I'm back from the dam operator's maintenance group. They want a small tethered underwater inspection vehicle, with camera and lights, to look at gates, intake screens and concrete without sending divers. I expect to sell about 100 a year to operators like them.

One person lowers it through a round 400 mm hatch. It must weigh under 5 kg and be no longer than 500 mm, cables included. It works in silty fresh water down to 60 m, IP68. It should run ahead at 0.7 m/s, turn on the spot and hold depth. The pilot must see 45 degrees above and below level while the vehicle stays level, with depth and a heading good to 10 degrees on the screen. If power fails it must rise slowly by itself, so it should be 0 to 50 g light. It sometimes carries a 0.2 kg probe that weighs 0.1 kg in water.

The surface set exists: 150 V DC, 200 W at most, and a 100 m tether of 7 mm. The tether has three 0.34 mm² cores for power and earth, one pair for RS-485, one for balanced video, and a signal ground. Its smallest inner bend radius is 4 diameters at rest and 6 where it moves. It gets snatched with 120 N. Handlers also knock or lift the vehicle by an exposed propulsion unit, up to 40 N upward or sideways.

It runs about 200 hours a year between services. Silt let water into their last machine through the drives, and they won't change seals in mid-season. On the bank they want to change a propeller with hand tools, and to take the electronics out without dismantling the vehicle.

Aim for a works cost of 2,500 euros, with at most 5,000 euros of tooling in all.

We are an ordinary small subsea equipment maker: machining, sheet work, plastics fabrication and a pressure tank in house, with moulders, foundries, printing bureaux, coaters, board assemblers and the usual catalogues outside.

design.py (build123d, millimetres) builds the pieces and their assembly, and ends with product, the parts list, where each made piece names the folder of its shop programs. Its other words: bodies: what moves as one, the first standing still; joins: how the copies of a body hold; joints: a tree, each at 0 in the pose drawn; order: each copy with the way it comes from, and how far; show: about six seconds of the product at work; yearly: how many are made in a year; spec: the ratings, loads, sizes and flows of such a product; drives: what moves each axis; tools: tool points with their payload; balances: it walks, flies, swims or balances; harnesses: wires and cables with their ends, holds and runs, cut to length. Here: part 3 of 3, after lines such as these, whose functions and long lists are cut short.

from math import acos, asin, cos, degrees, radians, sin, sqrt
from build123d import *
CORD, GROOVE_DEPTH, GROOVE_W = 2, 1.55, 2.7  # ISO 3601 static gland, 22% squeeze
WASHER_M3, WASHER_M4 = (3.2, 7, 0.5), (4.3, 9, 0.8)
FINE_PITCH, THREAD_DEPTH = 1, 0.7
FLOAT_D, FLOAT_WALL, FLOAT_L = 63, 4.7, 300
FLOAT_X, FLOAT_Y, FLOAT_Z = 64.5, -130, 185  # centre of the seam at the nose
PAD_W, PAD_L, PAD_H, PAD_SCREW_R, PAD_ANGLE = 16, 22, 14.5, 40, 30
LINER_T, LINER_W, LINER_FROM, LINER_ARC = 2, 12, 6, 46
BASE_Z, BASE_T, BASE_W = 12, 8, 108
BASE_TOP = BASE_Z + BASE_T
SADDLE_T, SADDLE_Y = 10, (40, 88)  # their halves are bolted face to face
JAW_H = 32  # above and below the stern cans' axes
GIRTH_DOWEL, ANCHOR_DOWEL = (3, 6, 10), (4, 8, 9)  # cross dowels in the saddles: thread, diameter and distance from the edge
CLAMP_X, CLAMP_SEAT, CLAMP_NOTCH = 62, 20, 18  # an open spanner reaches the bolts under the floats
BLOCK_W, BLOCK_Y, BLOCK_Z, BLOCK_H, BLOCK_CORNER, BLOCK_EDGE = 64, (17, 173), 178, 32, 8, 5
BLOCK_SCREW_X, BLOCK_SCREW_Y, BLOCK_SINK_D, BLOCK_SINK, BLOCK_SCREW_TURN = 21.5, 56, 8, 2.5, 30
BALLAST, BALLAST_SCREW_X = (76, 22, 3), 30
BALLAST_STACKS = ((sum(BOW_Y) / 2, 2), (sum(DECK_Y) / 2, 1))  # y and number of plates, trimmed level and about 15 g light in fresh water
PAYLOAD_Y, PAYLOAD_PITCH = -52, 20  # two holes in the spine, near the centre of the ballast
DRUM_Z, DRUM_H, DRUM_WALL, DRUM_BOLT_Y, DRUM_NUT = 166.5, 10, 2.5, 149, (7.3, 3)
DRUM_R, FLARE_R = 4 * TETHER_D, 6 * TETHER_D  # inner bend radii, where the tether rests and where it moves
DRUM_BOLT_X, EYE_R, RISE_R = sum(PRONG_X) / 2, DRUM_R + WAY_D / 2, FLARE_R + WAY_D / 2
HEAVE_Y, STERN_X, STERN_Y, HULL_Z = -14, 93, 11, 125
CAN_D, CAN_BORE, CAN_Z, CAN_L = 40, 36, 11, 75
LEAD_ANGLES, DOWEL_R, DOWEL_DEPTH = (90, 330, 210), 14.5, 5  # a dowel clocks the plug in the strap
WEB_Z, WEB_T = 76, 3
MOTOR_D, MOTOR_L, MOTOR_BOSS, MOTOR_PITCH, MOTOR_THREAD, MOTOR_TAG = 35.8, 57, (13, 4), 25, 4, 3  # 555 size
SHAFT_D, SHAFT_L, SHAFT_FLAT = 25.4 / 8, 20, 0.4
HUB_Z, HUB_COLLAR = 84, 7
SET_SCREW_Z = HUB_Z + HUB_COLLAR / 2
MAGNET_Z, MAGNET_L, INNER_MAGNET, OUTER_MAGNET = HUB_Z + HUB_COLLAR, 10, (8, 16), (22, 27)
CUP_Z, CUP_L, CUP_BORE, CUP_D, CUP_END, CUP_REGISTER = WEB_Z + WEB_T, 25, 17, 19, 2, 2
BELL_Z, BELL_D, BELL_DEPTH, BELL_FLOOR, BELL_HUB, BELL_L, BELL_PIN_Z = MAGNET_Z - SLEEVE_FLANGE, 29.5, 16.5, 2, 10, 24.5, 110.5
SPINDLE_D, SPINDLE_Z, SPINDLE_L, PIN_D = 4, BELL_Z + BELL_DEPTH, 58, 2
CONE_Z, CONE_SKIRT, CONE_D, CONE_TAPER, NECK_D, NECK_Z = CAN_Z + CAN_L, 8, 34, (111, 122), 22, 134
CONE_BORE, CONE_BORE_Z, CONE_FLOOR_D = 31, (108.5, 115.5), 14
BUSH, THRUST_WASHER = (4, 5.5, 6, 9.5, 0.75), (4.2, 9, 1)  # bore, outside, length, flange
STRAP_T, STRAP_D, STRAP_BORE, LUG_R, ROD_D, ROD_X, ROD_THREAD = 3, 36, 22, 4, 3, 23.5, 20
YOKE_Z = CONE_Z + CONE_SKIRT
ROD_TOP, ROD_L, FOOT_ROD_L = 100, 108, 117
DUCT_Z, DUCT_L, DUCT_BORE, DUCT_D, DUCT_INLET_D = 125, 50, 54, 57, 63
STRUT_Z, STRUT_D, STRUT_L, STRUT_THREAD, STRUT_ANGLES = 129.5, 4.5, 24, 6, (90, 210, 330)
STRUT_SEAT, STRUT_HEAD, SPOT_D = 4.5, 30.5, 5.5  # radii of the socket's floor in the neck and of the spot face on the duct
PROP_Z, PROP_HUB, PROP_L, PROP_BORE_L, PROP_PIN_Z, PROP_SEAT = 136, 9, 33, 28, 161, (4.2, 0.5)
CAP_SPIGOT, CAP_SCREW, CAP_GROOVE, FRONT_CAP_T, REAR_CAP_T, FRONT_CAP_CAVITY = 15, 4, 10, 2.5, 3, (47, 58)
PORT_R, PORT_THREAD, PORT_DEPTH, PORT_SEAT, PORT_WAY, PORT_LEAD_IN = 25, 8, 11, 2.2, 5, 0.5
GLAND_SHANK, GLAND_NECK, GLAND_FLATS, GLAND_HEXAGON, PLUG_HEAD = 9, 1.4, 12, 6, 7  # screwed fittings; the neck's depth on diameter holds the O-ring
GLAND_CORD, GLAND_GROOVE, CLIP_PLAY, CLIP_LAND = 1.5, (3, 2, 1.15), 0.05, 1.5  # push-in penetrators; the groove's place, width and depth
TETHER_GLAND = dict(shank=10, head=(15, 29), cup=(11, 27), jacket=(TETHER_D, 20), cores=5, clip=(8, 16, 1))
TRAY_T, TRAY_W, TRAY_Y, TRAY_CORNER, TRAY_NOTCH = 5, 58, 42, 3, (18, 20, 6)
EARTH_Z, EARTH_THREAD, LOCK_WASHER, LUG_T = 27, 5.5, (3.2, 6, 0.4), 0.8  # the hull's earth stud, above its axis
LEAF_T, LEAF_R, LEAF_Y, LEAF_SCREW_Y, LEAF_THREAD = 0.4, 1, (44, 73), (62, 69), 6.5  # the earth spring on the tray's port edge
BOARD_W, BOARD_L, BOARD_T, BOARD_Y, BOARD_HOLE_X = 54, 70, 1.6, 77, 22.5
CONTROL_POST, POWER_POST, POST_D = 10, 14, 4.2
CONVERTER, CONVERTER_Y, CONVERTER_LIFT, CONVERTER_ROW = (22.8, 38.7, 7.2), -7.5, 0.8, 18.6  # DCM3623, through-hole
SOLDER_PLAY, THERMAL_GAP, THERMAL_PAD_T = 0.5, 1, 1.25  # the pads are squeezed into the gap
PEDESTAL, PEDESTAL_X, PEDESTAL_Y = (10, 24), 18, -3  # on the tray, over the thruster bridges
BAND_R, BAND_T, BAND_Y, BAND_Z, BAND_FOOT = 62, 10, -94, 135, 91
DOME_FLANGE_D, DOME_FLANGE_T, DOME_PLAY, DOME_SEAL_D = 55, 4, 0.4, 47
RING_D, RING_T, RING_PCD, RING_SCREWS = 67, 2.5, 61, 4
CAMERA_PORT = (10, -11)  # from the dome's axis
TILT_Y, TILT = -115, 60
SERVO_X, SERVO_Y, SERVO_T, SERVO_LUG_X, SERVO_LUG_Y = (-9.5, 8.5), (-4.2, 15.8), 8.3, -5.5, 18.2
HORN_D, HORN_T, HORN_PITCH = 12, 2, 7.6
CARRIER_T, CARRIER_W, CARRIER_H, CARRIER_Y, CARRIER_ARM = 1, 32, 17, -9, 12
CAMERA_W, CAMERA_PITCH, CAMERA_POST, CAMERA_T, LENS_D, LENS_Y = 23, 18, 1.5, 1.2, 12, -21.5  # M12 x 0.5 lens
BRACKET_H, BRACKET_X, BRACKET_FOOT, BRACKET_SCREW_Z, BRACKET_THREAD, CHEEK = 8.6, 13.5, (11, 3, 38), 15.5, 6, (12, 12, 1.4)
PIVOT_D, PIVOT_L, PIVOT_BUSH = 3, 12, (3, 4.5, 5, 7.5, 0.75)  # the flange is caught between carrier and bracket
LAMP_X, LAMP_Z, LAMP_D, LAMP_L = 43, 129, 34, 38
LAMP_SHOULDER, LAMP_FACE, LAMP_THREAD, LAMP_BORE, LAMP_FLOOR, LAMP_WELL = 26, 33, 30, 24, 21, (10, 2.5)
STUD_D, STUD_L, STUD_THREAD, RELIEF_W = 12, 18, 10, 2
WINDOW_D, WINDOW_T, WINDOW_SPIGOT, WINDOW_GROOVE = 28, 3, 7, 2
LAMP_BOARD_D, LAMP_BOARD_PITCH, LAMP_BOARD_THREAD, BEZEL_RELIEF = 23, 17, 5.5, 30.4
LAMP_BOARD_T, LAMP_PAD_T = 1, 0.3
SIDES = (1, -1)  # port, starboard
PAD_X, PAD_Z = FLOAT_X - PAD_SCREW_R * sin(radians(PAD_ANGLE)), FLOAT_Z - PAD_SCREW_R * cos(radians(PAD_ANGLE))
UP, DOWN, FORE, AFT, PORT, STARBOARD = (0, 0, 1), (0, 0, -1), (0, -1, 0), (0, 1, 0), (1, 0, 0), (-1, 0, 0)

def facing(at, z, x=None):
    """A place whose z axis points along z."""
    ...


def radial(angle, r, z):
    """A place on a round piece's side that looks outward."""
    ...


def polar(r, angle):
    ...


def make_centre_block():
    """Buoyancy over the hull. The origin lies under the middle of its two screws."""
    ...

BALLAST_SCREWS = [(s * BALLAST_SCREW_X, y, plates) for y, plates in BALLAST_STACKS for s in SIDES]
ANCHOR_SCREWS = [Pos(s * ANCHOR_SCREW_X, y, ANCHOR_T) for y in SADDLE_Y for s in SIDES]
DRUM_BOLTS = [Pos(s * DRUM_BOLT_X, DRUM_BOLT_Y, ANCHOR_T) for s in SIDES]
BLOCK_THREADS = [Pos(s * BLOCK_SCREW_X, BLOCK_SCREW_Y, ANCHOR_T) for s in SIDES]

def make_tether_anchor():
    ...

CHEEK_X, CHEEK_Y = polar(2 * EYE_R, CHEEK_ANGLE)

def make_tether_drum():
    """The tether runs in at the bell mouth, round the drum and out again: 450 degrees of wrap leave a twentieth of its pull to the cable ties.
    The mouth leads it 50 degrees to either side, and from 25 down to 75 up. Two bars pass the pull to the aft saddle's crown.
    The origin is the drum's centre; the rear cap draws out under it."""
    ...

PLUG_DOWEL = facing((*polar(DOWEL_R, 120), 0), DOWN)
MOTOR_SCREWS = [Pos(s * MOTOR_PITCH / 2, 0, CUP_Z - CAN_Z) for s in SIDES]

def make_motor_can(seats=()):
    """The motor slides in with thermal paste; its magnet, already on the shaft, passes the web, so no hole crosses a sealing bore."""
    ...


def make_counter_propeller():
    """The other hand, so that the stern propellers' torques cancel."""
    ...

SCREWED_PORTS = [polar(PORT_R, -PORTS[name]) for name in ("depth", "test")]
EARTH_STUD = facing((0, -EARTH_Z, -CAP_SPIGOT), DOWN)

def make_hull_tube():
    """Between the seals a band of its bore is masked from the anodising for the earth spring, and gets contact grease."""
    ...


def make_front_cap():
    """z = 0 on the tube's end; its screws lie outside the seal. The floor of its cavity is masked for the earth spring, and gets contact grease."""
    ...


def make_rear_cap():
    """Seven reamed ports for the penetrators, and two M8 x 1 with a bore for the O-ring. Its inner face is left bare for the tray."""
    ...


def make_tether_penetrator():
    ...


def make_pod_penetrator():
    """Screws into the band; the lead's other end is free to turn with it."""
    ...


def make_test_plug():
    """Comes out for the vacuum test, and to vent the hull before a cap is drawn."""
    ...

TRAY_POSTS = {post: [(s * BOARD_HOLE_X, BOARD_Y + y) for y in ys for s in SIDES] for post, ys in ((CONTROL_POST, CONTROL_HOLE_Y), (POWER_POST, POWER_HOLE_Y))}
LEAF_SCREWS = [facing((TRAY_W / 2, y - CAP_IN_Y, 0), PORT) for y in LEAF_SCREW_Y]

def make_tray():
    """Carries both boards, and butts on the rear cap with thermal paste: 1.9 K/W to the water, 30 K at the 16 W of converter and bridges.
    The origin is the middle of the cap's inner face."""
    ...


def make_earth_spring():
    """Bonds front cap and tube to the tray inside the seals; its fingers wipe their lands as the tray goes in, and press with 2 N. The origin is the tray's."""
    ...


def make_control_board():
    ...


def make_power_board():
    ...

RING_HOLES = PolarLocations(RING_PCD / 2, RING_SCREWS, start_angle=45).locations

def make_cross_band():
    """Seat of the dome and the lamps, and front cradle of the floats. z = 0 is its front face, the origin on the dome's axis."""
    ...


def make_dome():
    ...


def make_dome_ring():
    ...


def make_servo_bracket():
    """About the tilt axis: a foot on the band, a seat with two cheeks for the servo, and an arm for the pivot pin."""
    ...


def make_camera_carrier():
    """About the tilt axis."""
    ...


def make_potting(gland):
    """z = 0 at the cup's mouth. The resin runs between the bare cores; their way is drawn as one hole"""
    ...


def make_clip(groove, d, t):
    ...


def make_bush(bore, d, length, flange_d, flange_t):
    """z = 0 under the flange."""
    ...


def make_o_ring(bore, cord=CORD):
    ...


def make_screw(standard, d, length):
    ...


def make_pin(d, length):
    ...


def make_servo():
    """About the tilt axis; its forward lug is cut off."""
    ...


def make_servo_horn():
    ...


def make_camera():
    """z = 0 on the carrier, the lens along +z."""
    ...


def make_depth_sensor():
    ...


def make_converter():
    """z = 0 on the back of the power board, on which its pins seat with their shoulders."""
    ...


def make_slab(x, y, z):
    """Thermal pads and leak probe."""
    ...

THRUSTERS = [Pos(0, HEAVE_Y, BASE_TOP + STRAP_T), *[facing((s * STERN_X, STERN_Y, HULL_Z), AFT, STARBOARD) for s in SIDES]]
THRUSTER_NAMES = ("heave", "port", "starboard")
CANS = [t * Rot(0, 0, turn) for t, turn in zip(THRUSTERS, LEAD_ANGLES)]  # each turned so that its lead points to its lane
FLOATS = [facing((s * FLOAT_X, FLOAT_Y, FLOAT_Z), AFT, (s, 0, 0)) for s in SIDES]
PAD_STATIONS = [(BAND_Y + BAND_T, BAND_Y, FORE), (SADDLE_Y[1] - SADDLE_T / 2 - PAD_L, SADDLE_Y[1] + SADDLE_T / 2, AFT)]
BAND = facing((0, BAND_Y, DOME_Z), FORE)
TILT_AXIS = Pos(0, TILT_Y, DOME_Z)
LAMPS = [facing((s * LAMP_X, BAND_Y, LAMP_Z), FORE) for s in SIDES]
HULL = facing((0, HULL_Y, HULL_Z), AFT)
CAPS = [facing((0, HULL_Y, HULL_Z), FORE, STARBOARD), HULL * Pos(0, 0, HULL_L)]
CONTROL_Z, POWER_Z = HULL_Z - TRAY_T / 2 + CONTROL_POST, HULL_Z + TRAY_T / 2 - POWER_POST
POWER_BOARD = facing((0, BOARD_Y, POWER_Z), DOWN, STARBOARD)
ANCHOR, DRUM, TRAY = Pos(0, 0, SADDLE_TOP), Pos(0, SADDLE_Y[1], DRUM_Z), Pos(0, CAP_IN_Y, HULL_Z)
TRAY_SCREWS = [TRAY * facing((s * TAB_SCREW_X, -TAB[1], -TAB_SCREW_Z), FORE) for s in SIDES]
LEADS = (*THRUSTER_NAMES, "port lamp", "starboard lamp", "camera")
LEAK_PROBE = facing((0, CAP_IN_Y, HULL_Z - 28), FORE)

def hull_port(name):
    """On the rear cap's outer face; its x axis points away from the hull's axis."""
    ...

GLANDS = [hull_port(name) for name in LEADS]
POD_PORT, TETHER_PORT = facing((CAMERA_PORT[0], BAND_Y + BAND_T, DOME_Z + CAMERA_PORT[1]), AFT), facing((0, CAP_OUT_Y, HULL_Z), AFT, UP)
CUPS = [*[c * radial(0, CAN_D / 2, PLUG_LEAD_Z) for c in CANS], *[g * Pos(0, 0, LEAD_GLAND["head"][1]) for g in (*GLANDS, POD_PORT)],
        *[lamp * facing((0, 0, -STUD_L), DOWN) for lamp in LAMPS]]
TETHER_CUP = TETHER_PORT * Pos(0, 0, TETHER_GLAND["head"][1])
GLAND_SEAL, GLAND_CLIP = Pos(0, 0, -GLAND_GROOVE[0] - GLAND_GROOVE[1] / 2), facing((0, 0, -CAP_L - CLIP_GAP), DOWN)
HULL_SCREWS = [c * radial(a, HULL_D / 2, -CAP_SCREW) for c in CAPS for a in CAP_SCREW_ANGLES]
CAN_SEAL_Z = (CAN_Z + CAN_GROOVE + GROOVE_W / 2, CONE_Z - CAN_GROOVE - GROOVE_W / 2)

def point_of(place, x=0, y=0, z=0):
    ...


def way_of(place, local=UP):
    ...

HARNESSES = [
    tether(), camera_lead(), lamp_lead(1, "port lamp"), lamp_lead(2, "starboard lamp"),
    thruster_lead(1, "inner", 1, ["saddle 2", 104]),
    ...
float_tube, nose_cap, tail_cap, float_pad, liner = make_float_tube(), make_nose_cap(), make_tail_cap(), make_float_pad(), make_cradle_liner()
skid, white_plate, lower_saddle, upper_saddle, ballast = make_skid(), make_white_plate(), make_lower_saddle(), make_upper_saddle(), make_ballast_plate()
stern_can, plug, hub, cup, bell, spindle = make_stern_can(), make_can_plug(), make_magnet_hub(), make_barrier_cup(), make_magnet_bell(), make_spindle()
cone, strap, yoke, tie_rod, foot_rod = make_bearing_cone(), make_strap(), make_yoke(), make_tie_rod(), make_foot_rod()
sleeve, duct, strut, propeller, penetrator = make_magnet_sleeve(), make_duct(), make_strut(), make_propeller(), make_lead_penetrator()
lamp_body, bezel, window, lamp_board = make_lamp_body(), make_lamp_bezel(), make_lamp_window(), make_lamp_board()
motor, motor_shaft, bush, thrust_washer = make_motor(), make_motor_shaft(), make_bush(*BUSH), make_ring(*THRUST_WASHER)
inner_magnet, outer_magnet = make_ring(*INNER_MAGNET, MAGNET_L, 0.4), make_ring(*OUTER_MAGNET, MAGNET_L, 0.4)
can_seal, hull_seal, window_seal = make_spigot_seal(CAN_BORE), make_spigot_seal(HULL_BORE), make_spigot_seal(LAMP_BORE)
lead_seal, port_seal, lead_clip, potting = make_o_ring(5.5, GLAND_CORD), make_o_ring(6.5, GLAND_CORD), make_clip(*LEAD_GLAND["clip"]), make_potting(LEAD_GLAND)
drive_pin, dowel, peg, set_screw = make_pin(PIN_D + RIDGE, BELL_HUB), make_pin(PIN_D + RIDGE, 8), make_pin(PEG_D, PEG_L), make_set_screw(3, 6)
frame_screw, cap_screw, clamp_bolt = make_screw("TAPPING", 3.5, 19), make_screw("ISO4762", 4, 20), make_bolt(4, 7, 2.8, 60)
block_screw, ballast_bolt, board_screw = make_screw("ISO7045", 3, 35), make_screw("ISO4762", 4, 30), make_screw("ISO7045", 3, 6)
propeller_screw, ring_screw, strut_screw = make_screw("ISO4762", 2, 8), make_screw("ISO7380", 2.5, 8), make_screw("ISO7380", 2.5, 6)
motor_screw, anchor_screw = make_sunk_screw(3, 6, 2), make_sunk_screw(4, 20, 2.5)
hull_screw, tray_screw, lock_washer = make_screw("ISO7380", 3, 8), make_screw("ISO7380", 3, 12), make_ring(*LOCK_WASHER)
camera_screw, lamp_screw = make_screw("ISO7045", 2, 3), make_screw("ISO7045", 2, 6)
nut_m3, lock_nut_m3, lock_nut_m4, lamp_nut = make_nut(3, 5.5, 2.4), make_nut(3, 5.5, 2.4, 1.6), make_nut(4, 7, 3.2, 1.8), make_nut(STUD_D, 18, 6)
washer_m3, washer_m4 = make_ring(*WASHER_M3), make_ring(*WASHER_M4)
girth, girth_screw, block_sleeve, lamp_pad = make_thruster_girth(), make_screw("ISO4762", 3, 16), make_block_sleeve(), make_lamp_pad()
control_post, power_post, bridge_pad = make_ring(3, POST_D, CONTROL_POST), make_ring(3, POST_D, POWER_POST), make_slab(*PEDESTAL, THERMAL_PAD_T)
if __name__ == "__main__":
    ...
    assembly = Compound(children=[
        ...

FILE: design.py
        *[facing((s * CLAMP_X, y, HULL_Z - JAW_H - WASHER_M4[2]), DOWN) * lock_nut_m4 for y in SADDLE_Y for s in SIDES],  # Lock nut M4
        *[Pos(0, y, BASE_TOP + k * BALLAST[2]) * ballast for y, plates in BALLAST_STACKS for k in range(plates)],  # Ballast plate
        *[facing((x, y, BASE_Z), DOWN) * ballast_bolt for x, y, _ in BALLAST_SCREWS],  # Ballast bolt
        *[Pos(x, y, BASE_TOP + plates * BALLAST[2]) * lock_nut_m4 for x, y, plates in BALLAST_SCREWS],  # Lock nut M4

        *[f * float_tube for f in FLOATS],  # Float tube
        *[f * Rot(180, 0, 0) * nose_cap for f in FLOATS],  # Nose cap
        *[f * Pos(0, 0, FLOAT_L) * tail_cap for f in FLOATS],  # Tail cap
        *[facing((s * PAD_X, y + PAD_L, PAD_Z), FORE) * Rot(0, 0, -s * PAD_ANGLE) * float_pad for s in SIDES for y, _, _ in PAD_STATIONS],  # Float pad
        *[facing((s * PAD_X, y, PAD_Z), way) * cap_screw for s in SIDES for _, y, way in PAD_STATIONS],  # Pad screw
        *[facing((s * FLOAT_X, BAND_Y + BAND_T / 2, FLOAT_Z), (0, -s, 0), (-s, 0, 0)) * Rot(0, 0, -LINER_FROM) * liner for s in SIDES],  # Cradle liner
        Pos(0, BLOCK_SCREW_Y, BLOCK_Z) * make_centre_block(),  # Centre block-1
        *[ANCHOR * place * facing((0, 0, BLOCK_H - BLOCK_SINK), DOWN) * block_sleeve for place in BLOCK_THREADS],  # Block sleeve
        *[ANCHOR * place * Pos(0, 0, BLOCK_H - BLOCK_SINK) * Rot(0, 0, BLOCK_SCREW_TURN) * block_screw for place in BLOCK_THREADS],  # Block screw
        ANCHOR * make_tether_anchor(),  # Tether anchor-1
        *[ANCHOR * place * anchor_screw for place in ANCHOR_SCREWS],  # Anchor screw
        DRUM * make_tether_drum(),  # Tether drum-1
        *[ANCHOR * place * anchor_screw for place in DRUM_BOLTS],  # Drum bolt
        *[facing((s * DRUM_BOLT_X, DRUM_BOLT_Y, DRUM_Z - DRUM_H / 2 + DRUM_NUT[1]), DOWN) * lock_nut_m4 for s in SIDES],  # Lock nut M4

        CANS[0] * Pos(0, 0, CAN_Z) * make_motor_can(),  # Motor can-1
        *[c * Pos(0, 0, CAN_Z) * stern_can for c in CANS[1:]],  # Stern can
        *[c * plug for c in CANS],  # Can plug
        *[c * PLUG_DOWEL * Pos(0, 0, -DOWEL_DEPTH) * dowel for c in CANS],  # Plug dowel
        *[place * potting for place in CUPS],  # Lead potting
        *[c * Pos(0, 0, z) * can_seal for z in CAN_SEAL_Z for c in CANS],  # Can seal
        *[c * Pos(0, 0, WEB_Z) * motor for c in CANS],  # Motor
        *[c * Pos(0, 0, WEB_Z) * motor_shaft for c in CANS],  # Motor shaft
        *[c * Pos(0, 0, CAN_Z) * place * motor_screw for c in CANS for place in MOTOR_SCREWS],  # Motor screw
        *[c * Pos(0, 0, HUB_Z) * hub for c in CANS],  # Magnet hub
        *[c * radial(0, SHAFT_D / 2 - SHAFT_FLAT + 6, SET_SCREW_Z) * set_screw for c in CANS],  # Set screw
        *[t * Pos(0, 0, MAGNET_Z) * inner_magnet for t in THRUSTERS],  # Inner magnet
        *[t * Pos(0, 0, CUP_Z) * cup for t in THRUSTERS],  # Barrier cup
        *[t * Pos(0, 0, MAGNET_Z) * outer_magnet for t in THRUSTERS],  # Outer magnet
        *[t * Pos(0, 0, BELL_Z) * bell for t in THRUSTERS],  # Magnet bell
        *[t * Pos(0, 0, BELL_Z) * sleeve for t in THRUSTERS],  # Magnet sleeve
        *[t * Pos(0, 0, SPINDLE_Z) * spindle for t in THRUSTERS],  # Spindle
        *[t * radial(0, -BELL_HUB / 2, BELL_PIN_Z) * drive_pin for t in THRUSTERS],  # Drive pin
        *[t * radial(0, PROP_HUB / 2 - PROP_SEAT[1], PROP_PIN_Z) * propeller_screw for t in THRUSTERS],  # Propeller screw
        *[t * Pos(0, 0, z) * thrust_washer for t in THRUSTERS for z in (BELL_Z + BELL_L, PROP_Z - THRUST_WASHER[2])],  # Thrust washer
        *[t * facing((0, 0, z), way) * bush for t in THRUSTERS for z, way in ((CONE_BORE_Z[1], DOWN), (NECK_Z, UP))],  # Spindle bush
        *[t * Pos(0, 0, CONE_Z) * cone for t in THRUSTERS],  # Bearing cone
        *[t * Pos(0, 0, -STRAP_T) * strap for t in THRUSTERS],  # Strap
        *[t * Pos(0, 0, YOKE_Z) * yoke for t in THRUSTERS],  # Yoke
        *[THRUSTERS[0] * Pos(s * ROD_X, 0, ROD_TOP) * foot_rod for s in SIDES],  # Foot rod
        *[t * Pos(s * ROD_X, 0, ROD_TOP) * tie_rod for t in THRUSTERS[1:] for s in SIDES],  # Tie rod
        *[t * Pos(s * ROD_X, 0, YOKE_Z + STRAP_T) * nut_m3 for t in THRUSTERS for s in SIDES],  # Nut M3
        *[facing((s * ROD_X, HEAVE_Y, BASE_TOP), DOWN) * nut_m3 for s in SIDES],  # Nut M3
        *[facing((s * ROD_X, HEAVE_Y, BASE_Z), DOWN) * washer_m3 for s in SIDES],  # Washer M3
        *[facing((s * ROD_X, HEAVE_Y, BASE_Z - 0.5), DOWN) * lock_nut_m3 for s in SIDES],  # Lock nut M3
        *[t * facing((s * ROD_X, 0, -STRAP_T), DOWN) * lock_nut_m3 for t in THRUSTERS[1:] for s in SIDES],  # Lock nut M3
        *[t * Pos(0, 0, PROP_Z) * propeller for t in THRUSTERS[:2]],  # Propeller
        THRUSTERS[2] * Pos(0, 0, PROP_Z) * make_counter_propeller(),  # Counter propeller-1
        *[t * Pos(0, 0, DUCT_Z) * duct for t in THRUSTERS],  # Duct
        *[t * radial(a, STRUT_SEAT, STRUT_Z) * strut for t in THRUSTERS for a in STRUT_ANGLES],  # Strut
        *[t * radial(a, STRUT_HEAD, STRUT_Z) * strut_screw for t in THRUSTERS for a in STRUT_ANGLES],  # Strut screw

        HULL * make_hull_tube(),  # Hull tube-1
        CAPS[0] * make_front_cap(),  # Front cap-1
        CAPS[1] * make_rear_cap(),  # Rear cap-1
        *[c * Pos(0, 0, -CAP_GROOVE - GROOVE_W / 2) * hull_seal for c in CAPS],  # Hull seal
        *[place * lock_washer for place in (CAPS[1] * EARTH_STUD, *TRAY_SCREWS)],  # Lock washer
        *[place * washer_m3 for place in HULL_SCREWS],  # Hull washer
        *[place * Pos(0, 0, WASHER_M3[2]) * hull_screw for place in HULL_SCREWS],  # Hull screw
        *[g * penetrator for g in GLANDS],  # Lead penetrator
        *[g * GLAND_SEAL * lead_seal for g in GLANDS],  # Lead seal
        *[g * GLAND_CLIP * lead_clip for g in GLANDS],  # Lead clip
        *[g * Pos(0, 0, -PORT_SEAT / 2) * port_seal for g in (POD_PORT, hull_port("depth"), hull_port("test"))],  # Port seal
        hull_port("depth") * make_depth_sensor(),  # Depth sensor-1
        hull_port("test") * make_test_plug(),  # Test plug-1
        TETHER_PORT * make_tether_penetrator(),  # Tether penetrator-1
        TETHER_PORT * GLAND_SEAL * make_o_ring(7.5, GLAND_CORD),  # Tether seal-1
        TETHER_PORT * GLAND_CLIP * make_clip(*TETHER_GLAND["clip"]),  # Tether clip-1
        TETHER_CUP * make_potting(TETHER_GLAND),  # Tether potting-1
        LEAK_PROBE * make_slab(6, 5, 3),  # Leak probe-1
        CAPS[1] * EARTH_STUD * Pos(0, 0, LOCK_WASHER[2] + LUG_T) * make_screw("ISO7380", 3, 6),  # Earth screw-1
        TRAY * make_tray(),  # Tray-1
        *[place * Pos(0, 0, LOCK_WASHER[2]) * tray_screw for place in TRAY_SCREWS],  # Tray screw
        TRAY * make_earth_spring(),  # Earth spring-1
        *[TRAY * place * Pos(0, 0, LEAF_T) * strut_screw for place in LEAF_SCREWS],  # Bond screw
        *[Pos(x, y, HULL_Z - TRAY_T / 2) * control_post for x, y in TRAY_POSTS[CONTROL_POST]],  # Control standoff
        *[facing((x, y, HULL_Z + TRAY_T / 2), DOWN) * power_post for x, y in TRAY_POSTS[POWER_POST]],  # Power standoff
        Pos(0, BOARD_Y, CONTROL_Z) * make_control_board(),  # Control board-1
        POWER_BOARD * make_power_board(),  # Power board-1
        POWER_BOARD * Pos(0, CONVERTER_Y) * make_converter(),  # Converter-1
        Pos(0, BOARD_Y + CONVERTER_Y, POWER_Z + CONVERTER_LIFT + CONVERTER[2]) * make_slab(*CONVERTER[:2], THERMAL_PAD_T),  # Thermal pad-1
        *[Pos(s * PEDESTAL_X, BOARD_Y + PEDESTAL_Y, POWER_Z) * bridge_pad for s in SIDES],  # Bridge pad
        *[Pos(x, y, CONTROL_Z + BOARD_T) * board_screw for x, y in TRAY_POSTS[CONTROL_POST]],  # Board screw
        *[facing((x, y, POWER_Z - BOARD_T), DOWN) * board_screw for x, y in TRAY_POSTS[POWER_POST]],  # Board screw

        BAND * make_cross_band(),  # Cross band-1
        POD_PORT * make_pod_penetrator(),  # Pod penetrator-1
        BAND * Pos(0, 0, -RING_T - DOME_FLANGE_T - GROOVE_DEPTH / 2) * make_o_ring(DOME_SEAL_D),  # Dome seal-1
        BAND * Pos(0, 0, -RING_T - DOME_FLANGE_T) * make_dome(),  # Dome-1
        BAND * Pos(0, 0, -RING_T) * make_dome_ring(),  # Dome ring-1
        *[BAND * place * ring_screw for place in RING_HOLES],  # Pod screw
        *[BAND * Pos(0, s * BRACKET_SCREW_Z, BRACKET_FOOT[1]) * ring_screw for s in SIDES],  # Pod screw
        TILT_AXIS * make_servo_bracket(),  # Servo bracket-1
        TILT_AXIS * make_servo(),  # Servo-1
        TILT_AXIS * make_servo_horn(),  # Servo horn-1
        TILT_AXIS * facing((SERVO_LUG_X - 1, SERVO_LUG_Y, 0), STARBOARD) * make_screw("TAPPING", 2.2, 6.5),  # Servo screw-1
        TILT_AXIS * make_camera_carrier(),  # Camera carrier-1
        TILT_AXIS * facing((0, CARRIER_Y, 0), FORE) * make_camera(),  # Camera-1
        *[TILT_AXIS * facing((s * CAMERA_PITCH / 2, CARRIER_Y + CARRIER_T, 0), AFT) * camera_screw for s in SIDES],  # Camera screw
        *[TILT_AXIS * facing((-CARRIER_W / 2, 0, s * HORN_PITCH / 2), STARBOARD) * camera_screw for s in SIDES],  # Camera screw
        TILT_AXIS * facing((CARRIER_W / 2 - CARRIER_T, 0, 0), STARBOARD) * make_bush(*PIVOT_BUSH),  # Pivot bush-1
        TILT_AXIS * facing((SERVO_X[1] + 0.2, 0, 0), PORT) * make_pin(PIVOT_D, PIVOT_L),  # Pivot pin-1

        *[lamp * lamp_body for lamp in LAMPS],  # Lamp body
        *[lamp * Pos(0, 0, LAMP_FLOOR) * lamp_pad for lamp in LAMPS],  # Lamp pad
        *[lamp * Pos(0, 0, LAMP_FLOOR + LAMP_PAD_T) * lamp_board for lamp in LAMPS],  # Lamp board
        *[lamp * Pos(s * LAMP_BOARD_PITCH / 2, 0, LAMP_FLOOR + LAMP_PAD_T + LAMP_BOARD_T) * lamp_screw for lamp in LAMPS for s in SIDES],  # Lamp screw
        *[lamp * Pos(0, 0, LAMP_FACE) * window for lamp in LAMPS],  # Lamp window
        *[lamp * Pos(0, 0, LAMP_FACE - WINDOW_GROOVE - GROOVE_W / 2) * window_seal for lamp in LAMPS],  # Window seal
        *[lamp * Pos(0, 0, LAMP_L) * bezel for lamp in LAMPS],  # Lamp bezel
        *[lamp * facing((0, 0, -BAND_T), DOWN) * lamp_nut for lamp in LAMPS],  # Lamp nut
    ])


def made(name, material, finish, **more):
    return {name: {"folder": name.lower().replace(" ", "_"), "material": material, "finish": finish, **more}}


def bought(name, what, material, finish, **more):
    return {name: {"bought": what, "material": material, "finish": finish, **more}}


def thread(male, d, pitch, start, end):
    return {"male": male, "d": d, "pitch": pitch, "from": start, "to": end}


def copies(name, *numbers):
    return [f"{name}-{n}" for n in numbers]


def set_of(name, k, count):
    """The k-th set of count copies."""
    return copies(name, *range((k - 1) * count + 1, k * count + 1))


def put(names, way=None, travel=30):
    step = {"put": [names] if isinstance(names, str) else names}
    return {**step, "from": way, "travel": travel} if way else step


def poured(copy):
    return {"put": [copy], "in_place": "poured"}


def aside(name, steps):
    """Built on the bench."""
    return {"group": name, "steps": steps}


def group(name, steps, way, travel):
    """Built aside, then put in."""
    return [aside(name, steps), put("@" + name, way, travel)]


def sealed(copy, seal, way, resin=None):
    """An O-ring goes on from the spigot's end; a penetrator is first potted on its cable, upright on the bench."""
    return aside("sealed " + copy, [put(copy), *([poured(resin)] if resin else []), put(seal, [-v for v in way], 25)])


def with_seal(copy, seal, way, resin=None):
    return [sealed(copy, seal, way, resin), put("@sealed " + copy, way)]


MOTOR_CANS = ("Motor can-1", "Stern can-1", "Stern can-2")
PROPELLERS = ("Propeller-1", "Propeller-2", "Counter propeller-1")


def thruster_steps(k):
    place = THRUSTERS[k - 1]
    out, back, side = way_of(place), way_of(place, DOWN), way_of(place, PORT)
    bushes, washers = (set_of(name, k, 2) for name in ("Spindle bush", "Thrust washer"))
    rods, foot_nuts = (set_of("Foot rod", 1, 2), set_of("Nut M3", 4, 2)) if k == 1 else (set_of("Tie rod", k - 1, 2), set_of("Lock nut M3", k, 2))
    girths = [put(set_of("Thruster girth", k - 1, 2), (SIDES[k - 2], 0, 0))] if k > 1 else []
    dry_rotor = [put(f"Magnet hub-{k}"), put(f"Inner magnet-{k}", out)]
    motor = [put([f"Motor-{k}", f"Motor shaft-{k}"]), *group(f"dry rotor {k}", dry_rotor, out, 30), put(f"Set screw-{k}", way_of(CANS[k - 1], PORT))]
    plug = [put(f"Can plug-{k}"), poured(f"Lead potting-{k}"), put(f"Can seal-{k}", out, 20)]
    wet_rotor = [put(f"Magnet bell-{k}"), put(f"Outer magnet-{k}", back), put(f"Magnet sleeve-{k}", back), put(f"Spindle-{k}", out),
                 put(f"Drive pin-{k}", side), put(washers[0], out, 70)]
    wet_end = [put(f"Bearing cone-{k}"), put(bushes[0], back, 45), put(bushes[1], out), put(f"Yoke-{k}", out, 60),
               *[put(strut, way_of(place * radial(a, 0, 0))) for strut, a in zip(set_of("Strut", k, 3), STRUT_ANGLES)],
               *group(f"wet rotor {k}", wet_rotor, back, 95), *group(f"propeller {k}", [put(PROPELLERS[k - 1]), put(washers[1], back)], out, 40),
               put(f"Propeller screw-{k}", side)]
    return [aside(f"plug {k}", plug), put(MOTOR_CANS[k - 1]), *group(f"motor {k}", motor, back, 100), put(set_of("Motor screw", k, 2), out), put(f"@plug {k}", back),
            *with_seal(f"Barrier cup-{k}", f"Can seal-{k + 3}", out), *group(f"wet end {k}", wet_end, out, 30), *girths,
            put(f"Plug dowel-{k}", back), put(f"Strap-{k}", back), put(rods, back, 120), put(set_of("Nut M3", k, 2), out, 10), put(foot_nuts, back),
            put(f"Duct-{k}", out, 60), *[put(screw, way_of(place * radial(a, 0, 0))) for screw, a in zip(set_of("Strut screw", k, 3), STRUT_ANGLES)]]


def lamp_steps(k):
    """The lead's bare end goes through the band and the nut ahead of its lamp."""
    return [*group(f"potted lamp {k}", [put(f"Lamp body-{k}"), poured(f"Lead potting-{k + 10}")], FORE, 30),
            put(f"Lamp nut-{k}", AFT, 15), put(f"Lamp pad-{k}", FORE), put(f"Lamp board-{k}", FORE), put(set_of("Lamp screw", k, 2), FORE),
            *with_seal(f"Lamp window-{k}", f"Window seal-{k}", FORE), put(f"Lamp bezel-{k}", FORE)]


def hull_screw_steps(cap):
    return [put(f"{name}-{k}", way_of(HULL_SCREWS[k - 1])) for k in range(3 * cap - 2, 3 * cap + 1) for name in ("Hull washer", "Hull screw")]


def float_steps(k):
    """The frame is the jig: the float is bonded to its pads and liner as it lies in its cradles."""
    outboard = (SIDES[k - 1], 0, 1)
    closed = [put(f"Float tube-{k}"), put(f"Nose cap-{k}", FORE), put(f"Tail cap-{k}", AFT)]
    return [put(set_of("Float pad", k, 2), outboard, 60), put(f"Pad screw-{2 * k - 1}", FORE, 80), put(f"Pad screw-{2 * k}", AFT, 80),
            put(f"Cradle liner-{k}", outboard), *group(f"float {k}", closed, outboard, 60)]


TILT_STEPS = [put("Servo bracket-1"), put(["Servo-1", "Servo horn-1"], STARBOARD), put("Servo screw-1", STARBOARD),
              *group("camera", [put("Camera carrier-1"), put("Pivot bush-1", STARBOARD, 10), put("Camera-1", FORE), put(copies("Camera screw", 1, 2), AFT)], FORE, 30),
              put(copies("Camera screw", 3, 4), STARBOARD), put("Pivot pin-1", PORT)]

POD_STEPS = [put("Cross band-1"), *with_seal("Pod penetrator-1", "Port seal-1", AFT, "Lead potting-10"), *group("tilt unit", TILT_STEPS, FORE, 30),
             put(copies("Pod screw", RING_SCREWS + 1, RING_SCREWS + 2), FORE, 50), put("Dome seal-1", FORE, 60), put("Dome-1", FORE, 60), put("Dome ring-1", FORE, 70),
             put(set_of("Pod screw", 1, RING_SCREWS), FORE, 70), *lamp_steps(1), *lamp_steps(2)]
HULL_STEPS = [put("Hull tube-1"), *with_seal("Front cap-1", "Hull seal-1", FORE), *hull_screw_steps(1)]
ANCHOR_STEPS = [put("Tether drum-1"), put(copies("Lock nut M4", 9, 10), DOWN, 15), put("Tether anchor-1", UP), put(copies("Drum bolt", 1, 2), UP)]
TRAY_STEPS = [put("Tray-1"), put(set_of("Control standoff", 1, 4), DOWN), put(set_of("Power standoff", 1, 4), UP),
              put("Earth spring-1", PORT), put(copies("Bond screw", 1, 2), PORT)]
CAP_STEPS = [put("Rear cap-1"), put("Hull seal-2", FORE), *with_seal("Depth sensor-1", "Port seal-2", AFT),
             put("@sealed Tether penetrator-1", AFT), put("Tether clip-1", UP, 15),
             *[step for k, gland in enumerate(GLANDS, 1) for step in (put(f"@sealed Lead penetrator-{k}", AFT), put(f"Lead clip-{k}", way_of(gland, PORT), 15))],
             put("Leak probe-1", FORE), put("Lock washer-1", FORE), put("Earth screw-1", FORE),
             *group("tray", TRAY_STEPS, FORE, 30), put(copies("Lock washer", 2, 3), FORE), put(copies("Tray screw", 1, 2), FORE),
             *group("power", [put("Power board-1"), put("Converter-1", UP), put(["Thermal pad-1", *copies("Bridge pad", 1, 2)], UP)], DOWN, 40),
             put(set_of("Board screw", 2, 4), DOWN), put("Control board-1", UP), put(set_of("Board screw", 1, 4), UP)]

ALU, SHEET_ALU, STAINLESS, ACETAL = "aluminium 6061-T6", "aluminium 5052-H32", "stainless steel 316", "acetal (POM)"
BLACK, WHITE, ANODISED, STEEL = "black plastic", "white plastic", "black anodised", "stainless steel"
GLAND_THREADS = [thread(True, PORT_THREAD, FINE_PITCH, [0, 0, -PORT_SEAT], [0, 0, -GLAND_SHANK])]
MOTOR = "DC motor 36 x 57 (555 size) with thermal cut-out, 24 V 35 W, 5000 rpm"
THREE = (1, 2, 3)

product = {
    "name": "Twin-float micro inspection ROV",
    "yearly": 100,
    "pieces": {
        **made("Float tube", "PVC", "#f2c200 paint"),
        **made("Nose cap", "PVC", BLACK),
        **made("Tail cap", "PVC", "dark grey plastic"),
        **made("Float pad", "PVC", "dark grey plastic"),
        **made("Cradle liner", "PA12", "light grey plastic"),
        **made("Centre block", "foam", "gloss black paint"),  # rigid closed-cell PVC buoyancy foam, sealed with epoxy under the paint
        **made("Base", "HDPE", BLACK),
        **made("Skid", "HDPE", BLACK),
        **made("White plate", "HDPE", WHITE),
        **made("Lower saddle", "HDPE", BLACK),
        **made("Upper saddle", "HDPE", BLACK),
        **made("Tether anchor", ALU, ANODISED),
        **made("Tether drum", "PA12", BLACK),
        **made("Ballast plate", STAINLESS, "black paint"),
        **made("Motor can", ALU, ANODISED),
        **made("Stern can", ALU, ANODISED),
        **made("Can plug", "PVC", BLACK),
        **made("Magnet hub", ALU, "aluminium"),
        **made("Barrier cup", ACETAL, BLACK),
        **made("Magnet bell", "PVC", "dark grey plastic"),
        **made("Magnet sleeve", "PVC", "dark grey plastic"),
        **made("Spindle", STAINLESS, STEEL),
        **made("Bearing cone", ACETAL, WHITE),
        **made("Strap", STAINLESS, STEEL),
        **made("Yoke", STAINLESS, STEEL),
        **made("Tie rod", STAINLESS, STEEL),
        **made("Foot rod", STAINLESS, STEEL),
        **made("Duct", "ABS", BLACK),
        **made("Strut", STAINLESS, STEEL),
        **made("Propeller", "PA12", BLACK),
        **made("Counter propeller", "PA12", BLACK),
        **made("Hull tube", ALU, ANODISED),
        **made("Front cap", ALU, ANODISED),
        **made("Rear cap", ALU, ANODISED, threads=[thread(False, PORT_THREAD, FINE_PITCH, [x, y, REAR_CAP_T - PORT_SEAT], [x, y, REAR_CAP_T - PORT_DEPTH])
                                                   for x, y in SCREWED_PORTS]),
        **made("Lead penetrator", ALU, ANODISED),
        **made("Tether penetrator", ALU, ANODISED),
        **made("Pod penetrator", ALU, ANODISED, threads=GLAND_THREADS),
        **made("Test plug", ALU, ANODISED, threads=GLAND_THREADS),
        **made("Tray", ALU, "aluminium"),
        **made("Control board", "FR4", "green plastic"),
        **made("Power board", "FR4", "green plastic"),
        **made("Lamp board", "FR4", WHITE),
        **made("Cross band", ALU, ANODISED, threads=[thread(False, PORT_THREAD, FINE_PITCH, [*CAMERA_PORT, PORT_SEAT - BAND_T], [*CAMERA_PORT, 0])]),
        **made("Dome", "acrylic", "clear"),
        **made("Dome ring", ALU, ANODISED),
        **made("Servo bracket", "PA12", BLACK),
        **made("Camera carrier", SHEET_ALU, "aluminium"),
        **made("Lamp body", ALU, ANODISED, threads=[thread(True, LAMP_THREAD, FINE_PITCH, [0, 0, LAMP_FACE], [0, 0, LAMP_SHOULDER + RELIEF_W]),
                                                    thread(True, STUD_D, FINE_PITCH, [0, 0, -STUD_L], [0, 0, STUD_THREAD - STUD_L])]),
        **made("Lamp bezel", ALU, ANODISED, threads=[thread(False, LAMP_THREAD, FINE_PITCH, [0, 0, LAMP_SHOULDER + 0.5 - LAMP_L], [0, 0, LAMP_FACE + WINDOW_T - RELIEF_W - LAMP_L])]),
        **made("Lamp window", "acrylic", "clear"),
        **made("Lamp pad", "silicone", "grey rubber"),  # ceramic-filled thermal sheet, 3 W/(m K)
        **made("Thruster girth", SHEET_ALU, ANODISED),
        **made("Block sleeve", ALU, ANODISED),
        **made("Earth spring", "phosphor bronze", "tin", flexible=True),

        **bought("Motor", MOTOR, "steel", "zinc steel", grams=208,
                 threads=[thread(False, 3, 0.5, [s * MOTOR_PITCH / 2, 0, 0], [s * MOTOR_PITCH / 2, 0, -MOTOR_THREAD]) for s in SIDES]),
        **bought("Motor shaft", MOTOR, "steel", "steel", grams=4.6),
        # With ten poles the couplings' stray field dies out before it reaches the compass, wherever the rotors stop
        **bought("Inner magnet", "sintered ring magnet 8 x 16 x 10, 10 poles, epoxy coated", "neodymium iron boron", "dark grey paint", grams=11.3),
        **bought("Outer magnet", "sintered ring magnet 22 x 27 x 10, 10 poles, epoxy coated", "neodymium iron boron", "dark grey paint", grams=14.3),
        # The washers turn with the rotor on the bushes' flanges: pv 0.25 MPa m/s at full thrust, a fifth of what the bush bears dry
        **bought("Spindle bush", "flanged plain bush 4 x 5.5 x 6, carbon-filled PEEK for use in water", "bearing polymer", "dark grey plastic", grams=0.2),
        **bought("Thrust washer", "lapped alumina thrust washer 4.2 x 9 x 1", "alumina ceramic", WHITE, grams=0.2),
        **bought("Girth dowel", "cross dowel nut M3, 6 x 10", STAINLESS, STEEL, grams=1.9, threads=[thread(False, 3, 0.5, *[[s * GIRTH_DOWEL[1] / 2, 0, 0] for s in SIDES])]),
        **bought("Anchor dowel", "cross dowel nut M4, 8 x 10", STAINLESS, STEEL, grams=3.2, threads=[thread(False, 4, 0.7, *[[s * ANCHOR_DOWEL[1] / 2, 0, 0] for s in SIDES])]),
        **bought("Drive pin", "grooved pin ISO 8740 2 x 10", STAINLESS, STEEL, grams=0.25),
        **bought("Plug dowel", "grooved pin ISO 8740 2 x 8", STAINLESS, STEEL, grams=0.2),
        **bought("Servo", "sub-micro servo 5 V, 0.1 Nm", "plastic", BLACK, grams=5),
        **bought("Servo horn", "sub-micro servo 5 V, 0.1 Nm", "brass", "brass", grams=1,
                 threads=[thread(False, 2, 0.4, [CARRIER_T - CARRIER_W / 2, 0, s * HORN_PITCH / 2], [CARRIER_T + HORN_T - CARRIER_W / 2, 0, s * HORN_PITCH / 2]) for s in SIDES]),
        **bought("Camera", "colour board camera 23 x 23 with M12 lens, 5 V 0.5 W", "plastic", BLACK, grams=7,
                 threads=[thread(False, 2, 0.4, [s * CAMERA_PITCH / 2, 0, 0], [s * CAMERA_PITCH / 2, 0, CAMERA_POST + CAMERA_T]) for s in SIDES]),
        **bought("Pivot bush", "flanged polymer plain bush 3 x 4.5 x 5", "bearing polymer", WHITE, grams=0.1),
        **bought("Converter", "isolated DC-DC converter module DCM3623, 150 V to 24 V, 200 W", "plastic", BLACK, grams=24),
        **bought("Thermal pad", "thermal pad 23 x 39 x 1.25", "silicone", "grey rubber", grams=2),
        **bought("Bridge pad", "thermal pad 10 x 24 x 1.25", "silicone", "grey rubber", grams=0.6),
        **bought("Depth sensor", "pressure sensor 10 bar, M8 x 1, I2C 3.3 V", STAINLESS, STEEL, grams=8, threads=GLAND_THREADS),
        **bought("Leak probe", "self-adhesive leak probe 3.3 V", "FR4", "blue plastic", grams=0.5),
        **bought("Lock washer", "serrated lock washer DIN 6798 M3", STAINLESS, STEEL, grams=0.06),
        **bought("Lead potting", "flexible polyurethane potting resin", "polyurethane resin", BLACK, grams=0.5),
        **bought("Tether potting", "flexible polyurethane potting resin, slow cure", "polyurethane resin", BLACK, grams=1.4),
        **{name: {"bought": f"ORING {size}", "material": "rubber NBR"} for name, size in {
            "Can seal": "32x2", "Hull seal": "60x2", "Dome seal": "47x2", "Window seal": "20x2",
            "Lead seal": "5.5x1.5", "Port seal": "6.5x1.5", "Tether seal": "7.5x1.5"}.items()},
        "Hull washer": {"bought": "NYLON M3", "material": "PA6", "finish": BLACK},  # keeps the screw's head off the anodising
        # Screws that go into metal have a nylon locking patch, wet threads in aluminium a barrier paste, and plain nuts are set with threadlocker
        # The standoffs are self-clinching; their flush hexagon heads are left off
        **{name: {"bought": size, "material": STAINLESS, "finish": STEEL} for name, size in {
            "Frame screw": "TAPPING 3.5x19", "Servo screw": "TAPPING 2.2x6.5", "Pad screw": "ISO4762 M4x20", "Clamp bolt": "ISO4017 M4x60",
            "Ballast bolt": "ISO4762 M4x30", "Block screw": "ISO7045 M3x35", "Board screw": "ISO7045 M3x6", "Camera screw": "ISO7045 M2x3",
            "Lamp screw": "ISO7045 M2x6", "Motor screw": "ISO10642 M3x6", "Pod screw": "ISO7380 M2.5x8", "Strut screw": "ISO7380 M2.5x6",
            "Hull screw": "ISO7380 M3x8", "Tray screw": "ISO7380 M3x12", "Set screw": "ISO4026 M3x6", "Propeller screw": "ISO4762 M2x8", "Pivot pin": "ISO2338 3x12",
            "Anchor screw": "ISO10642 M4x20", "Drum bolt": "ISO10642 M4x20", "Hull peg": "ISO2338 3x10", "Lead clip": "DIN6799 6", "Tether clip": "DIN6799 8",
            "Nut M3": "ISO4032 M3", "Lock nut M3": "ISO10511 M3", "Lock nut M4": "ISO10511 M4", "Lamp nut": "ISO4035 M12x1", "Girth screw": "ISO4762 M3x16", "Bond screw": "ISO7380 M2.5x6",
            "Earth screw": "ISO7380 M3x6", "Washer M3": "ISO7089 M3", "Washer M4": "ISO7089 M4", "Control standoff": "STANDOFF M3x10", "Power standoff": "STANDOFF M3x14"}.items()},
    },
    "bodies": {
        "frame": ["Base-1"],
        "camera": ["Servo horn-1", "Camera carrier-1", "Camera-1", "Pivot bush-1", *set_of("Camera screw", 1, 4)],
        # Each is two rotors in bearings of their own, which turn as one until the magnets slip at about 0.24 N m
        **{f"{name} propeller": [*[f"{piece}-{k}" for piece in ("Motor shaft", "Magnet hub", "Set screw", "Inner magnet", "Outer magnet", "Magnet bell", "Magnet sleeve",
                                                                "Spindle", "Drive pin", "Propeller screw")], PROPELLERS[k - 1], *set_of("Thrust washer", k, 2)]
           for k, name in enumerate(THRUSTER_NAMES, 1)},
    },
    "joins": [
        *[[copy, "Centre block-1", "glue"] for copy in copies("Block sleeve", 1, 2)],
        *[[washer, copy, "glue"] for k in THREE for washer, copy in zip(set_of("Thrust washer", k, 2), (f"Magnet bell-{k}", PROPELLERS[k - 1]))],
        *[[copy, f"Float tube-{k}", "glue"] for k in (1, 2) for copy in (f"Nose cap-{k}", f"Tail cap-{k}", f"Cradle liner-{k}", *set_of("Float pad", k, 2))],
        *[[f"Inner magnet-{k}", f"Magnet hub-{k}", "glue"] for k in THREE],
        *[[f"{piece}-{k}", f"Magnet bell-{k}", "glue"] for k in THREE for piece in ("Outer magnet", "Magnet sleeve")],
        *[[f"Drive pin-{k}", f"{piece}-{k}", "press"] for k in THREE for piece in ("Spindle", "Magnet bell")],
        *[[f"Hull peg-{k}", f"Lower saddle-{k}", "press"] for k in (1, 2)],
        *[[f"Plug dowel-{k}", f"{piece}-{k}", "press"] for k in THREE for piece in ("Can plug", "Strap")],
        *[[f"Inner magnet-{k}", f"Outer magnet-{k}", "magnet"] for k in THREE],  # they never touch: the field crosses the cup's wall
        *[[copy, f"Bearing cone-{k}", "press"] for k in THREE for copy in (*set_of("Spindle bush", k, 2), *set_of("Strut", k, 3))],
        *[[f"Lead potting-{k}", copy, "glue"]
          for k, copy in enumerate([*set_of("Can plug", 1, 3), *set_of("Lead penetrator", 1, 6), "Pod penetrator-1", *set_of("Lamp body", 1, 2)], 1)],
        *[[pad, "Power board-1", "glue"] for pad in copies("Bridge pad", 1, 2)],  # the thermal pads are self-adhesive
        *[[post, "Tray-1", "press"] for post in (*set_of("Control standoff", 1, 4), *set_of("Power standoff", 1, 4))],
        ["Tether potting-1", "Tether penetrator-1", "glue"], ["Leak probe-1", "Rear cap-1", "glue"], ["Converter-1", "Power board-1", "solder"],
        ["Thermal pad-1", "Converter-1", "glue"], ["Pivot pin-1", "Servo bracket-1", "press"], ["Pivot bush-1", "Camera carrier-1", "press"],
    ],
    "joints": [
        {"name": "tilt", "type": "hinge", "on": "frame", "moves": "camera", "at": TILT_AXIS.position, "axis": STARBOARD, "range": [-TILT, TILT]},
        *[{"name": f"{name} propeller", "type": "hinge", "on": "frame", "moves": f"{name} propeller", "at": (place * Pos(0, 0, NECK_Z)).position, "axis": way_of(place)}
          for name, place in zip(THRUSTER_NAMES, THRUSTERS)],
    ],
    "drives": [
        {"joint": "tilt", "by": ["Servo-1", "Servo horn-1"], "rated": 0.04, "peak": 0.1, "speed": 90},
        # At rated torque a propeller turns about 4200 rpm and pushes 8.5 N; the stern pair gives 0.85 m/s.
        # The motor then works at a sixth of its stall torque, and the can takes its heat to the water.
        *[{"joint": f"{name} propeller", "by": [f"Motor-{k}", f"Motor shaft-{k}"], "rated": 0.05, "peak": 0.08, "speed": 30000} for k, name in enumerate(THRUSTER_NAMES, 1)],
    ],
    "tools": [{"on": "Base-1", "at": [0, PAYLOAD_Y, BASE_TOP], "payload_kg": 0.2}],  # a probe in place of the ballast
    "balances": True,
    "harnesses": HARNESSES,
    # The hull opens in place: with the six ties on the base cut and the leads out of the aft saddle, three screws free the rear cap, which draws aft with the tray.
    "order": [
        # Each unit is potted, wired and tested on its lead while the lead's other end is bare and free to turn; the tether is threaded round its drum
        *[aside(f"{name} thruster", thruster_steps(k)) for k, name in enumerate(THRUSTER_NAMES, 1)], aside("camera pod", POD_STEPS), aside("anchor", ANCHOR_STEPS),
        # Only then do the free ends get their penetrators
        *[sealed(f"Lead penetrator-{k}", f"Lead seal-{k}", AFT, f"Lead potting-{k + 3}") for k in range(1, len(LEADS) + 1)],
        sealed("Tether penetrator-1", "Tether seal-1", AFT, "Tether potting-1"),
        put("Base-1"), put([*copies("Lower saddle", 1, 2), *copies("White plate", 1, 2)], UP), put(set_of("Frame screw", 1, 8), DOWN), put(copies("Hull peg", 1, 2), UP),
        put("Skid-1", PORT), put(set_of("Frame screw", 2, 8), PORT), put("Skid-2", STARBOARD), put(set_of("Frame screw", 3, 8), STARBOARD),
        *[put(f"Ballast plate-{k}", way, 60) for k, way in enumerate([way for (_, plates), way in zip(BALLAST_STACKS, (FORE, AFT)) for _ in range(plates)], 1)],
        put(set_of("Ballast bolt", 1, 4), DOWN, 40), put(set_of("Lock nut M4", 2, 4), UP),
        *group("hull", HULL_STEPS, UP, 120), put(copies("Upper saddle", 1, 2), UP, 60), put(set_of("Washer M4", 1, 4), UP), put(set_of("Clamp bolt", 1, 4), UP, 80),
        put(set_of("Washer M4", 2, 4), DOWN, 15), put(set_of("Lock nut M4", 1, 4), DOWN, 15), put([*set_of("Girth dowel", 1, 8), *set_of("Anchor dowel", 1, 4)], FORE, 15),
        put("@camera pod", FORE, 40), put(copies("Frame screw", *range(25, 29)), FORE, 60),
        put("@heave thruster", UP, 200), put(copies("Washer M3", 1, 2), DOWN), put(copies("Lock nut M3", 1, 2), DOWN),
        put("@anchor", UP, 60), put(set_of("Anchor screw", 1, 4), UP),
        # The stern thrusters lie beside their seats. All penetrators are led aft through the saddles' arches, and the rear cap is filled behind the open tube
        *group("electronics", CAP_STEPS, AFT, 135), *hull_screw_steps(2), *with_seal("Test plug-1", "Port seal-3", AFT),
        put("@port thruster", PORT, 60), put(set_of("Girth screw", 1, 4), PORT), put("@starboard thruster", STARBOARD, 60), put(set_of("Girth screw", 2, 4), STARBOARD),
        *float_steps(1), *float_steps(2),
        *group("block", [put("Centre block-1"), put(copies("Block sleeve", 1, 2), UP, 40)], UP, 60), put(copies("Block screw", 1, 2), UP, 60),
    ],
    "show": [
        {"light": True, "seconds": 0.5},
        {"move": {"heave propeller": 1080, "tilt": -TILT}, "seconds": 1.5},
        {"move": {"port propeller": 1440, "starboard propeller": -1440, "heave propeller": 1440, "tilt": 0}, "seconds": 1.5, "steady": True},
        {"move": {"port propeller": 2160, "starboard propeller": -720, "tilt": TILT}, "seconds": 1.5},
        {"move": {"heave propeller": 0, "tilt": 0}, "seconds": 1.5},
    ],
    "spec": {
        "grams": 4300,
        "volts": 150, "watts": 200, "ip": 68,
        "loads": [
            # Snatched by its tether; hanging from it, the vehicle pulls 42 N
            {"on": "Tether drum-1", "newtons": 120, "way": UP, "at": point_of(DRUM, 0, CHEEK_Y + polar(FLARE_R, -45)[0], RISE_R + polar(FLARE_R, -45)[1])},
            {"on": "Tether drum-1", "newtons": 120, "way": AFT, "at": point_of(DRUM, 0, -DRUM_R)},
            # Lifted or knocked by a stern duct
            *[{"on": "Duct-2", "newtons": 40, "way": way, "at": point_of(THRUSTERS[1], *polar(DUCT_D / 2, angle), DUCT_Z + DUCT_L / 2)} for way, angle in ((UP, 270), (PORT, 0))],
        ],
    },
}
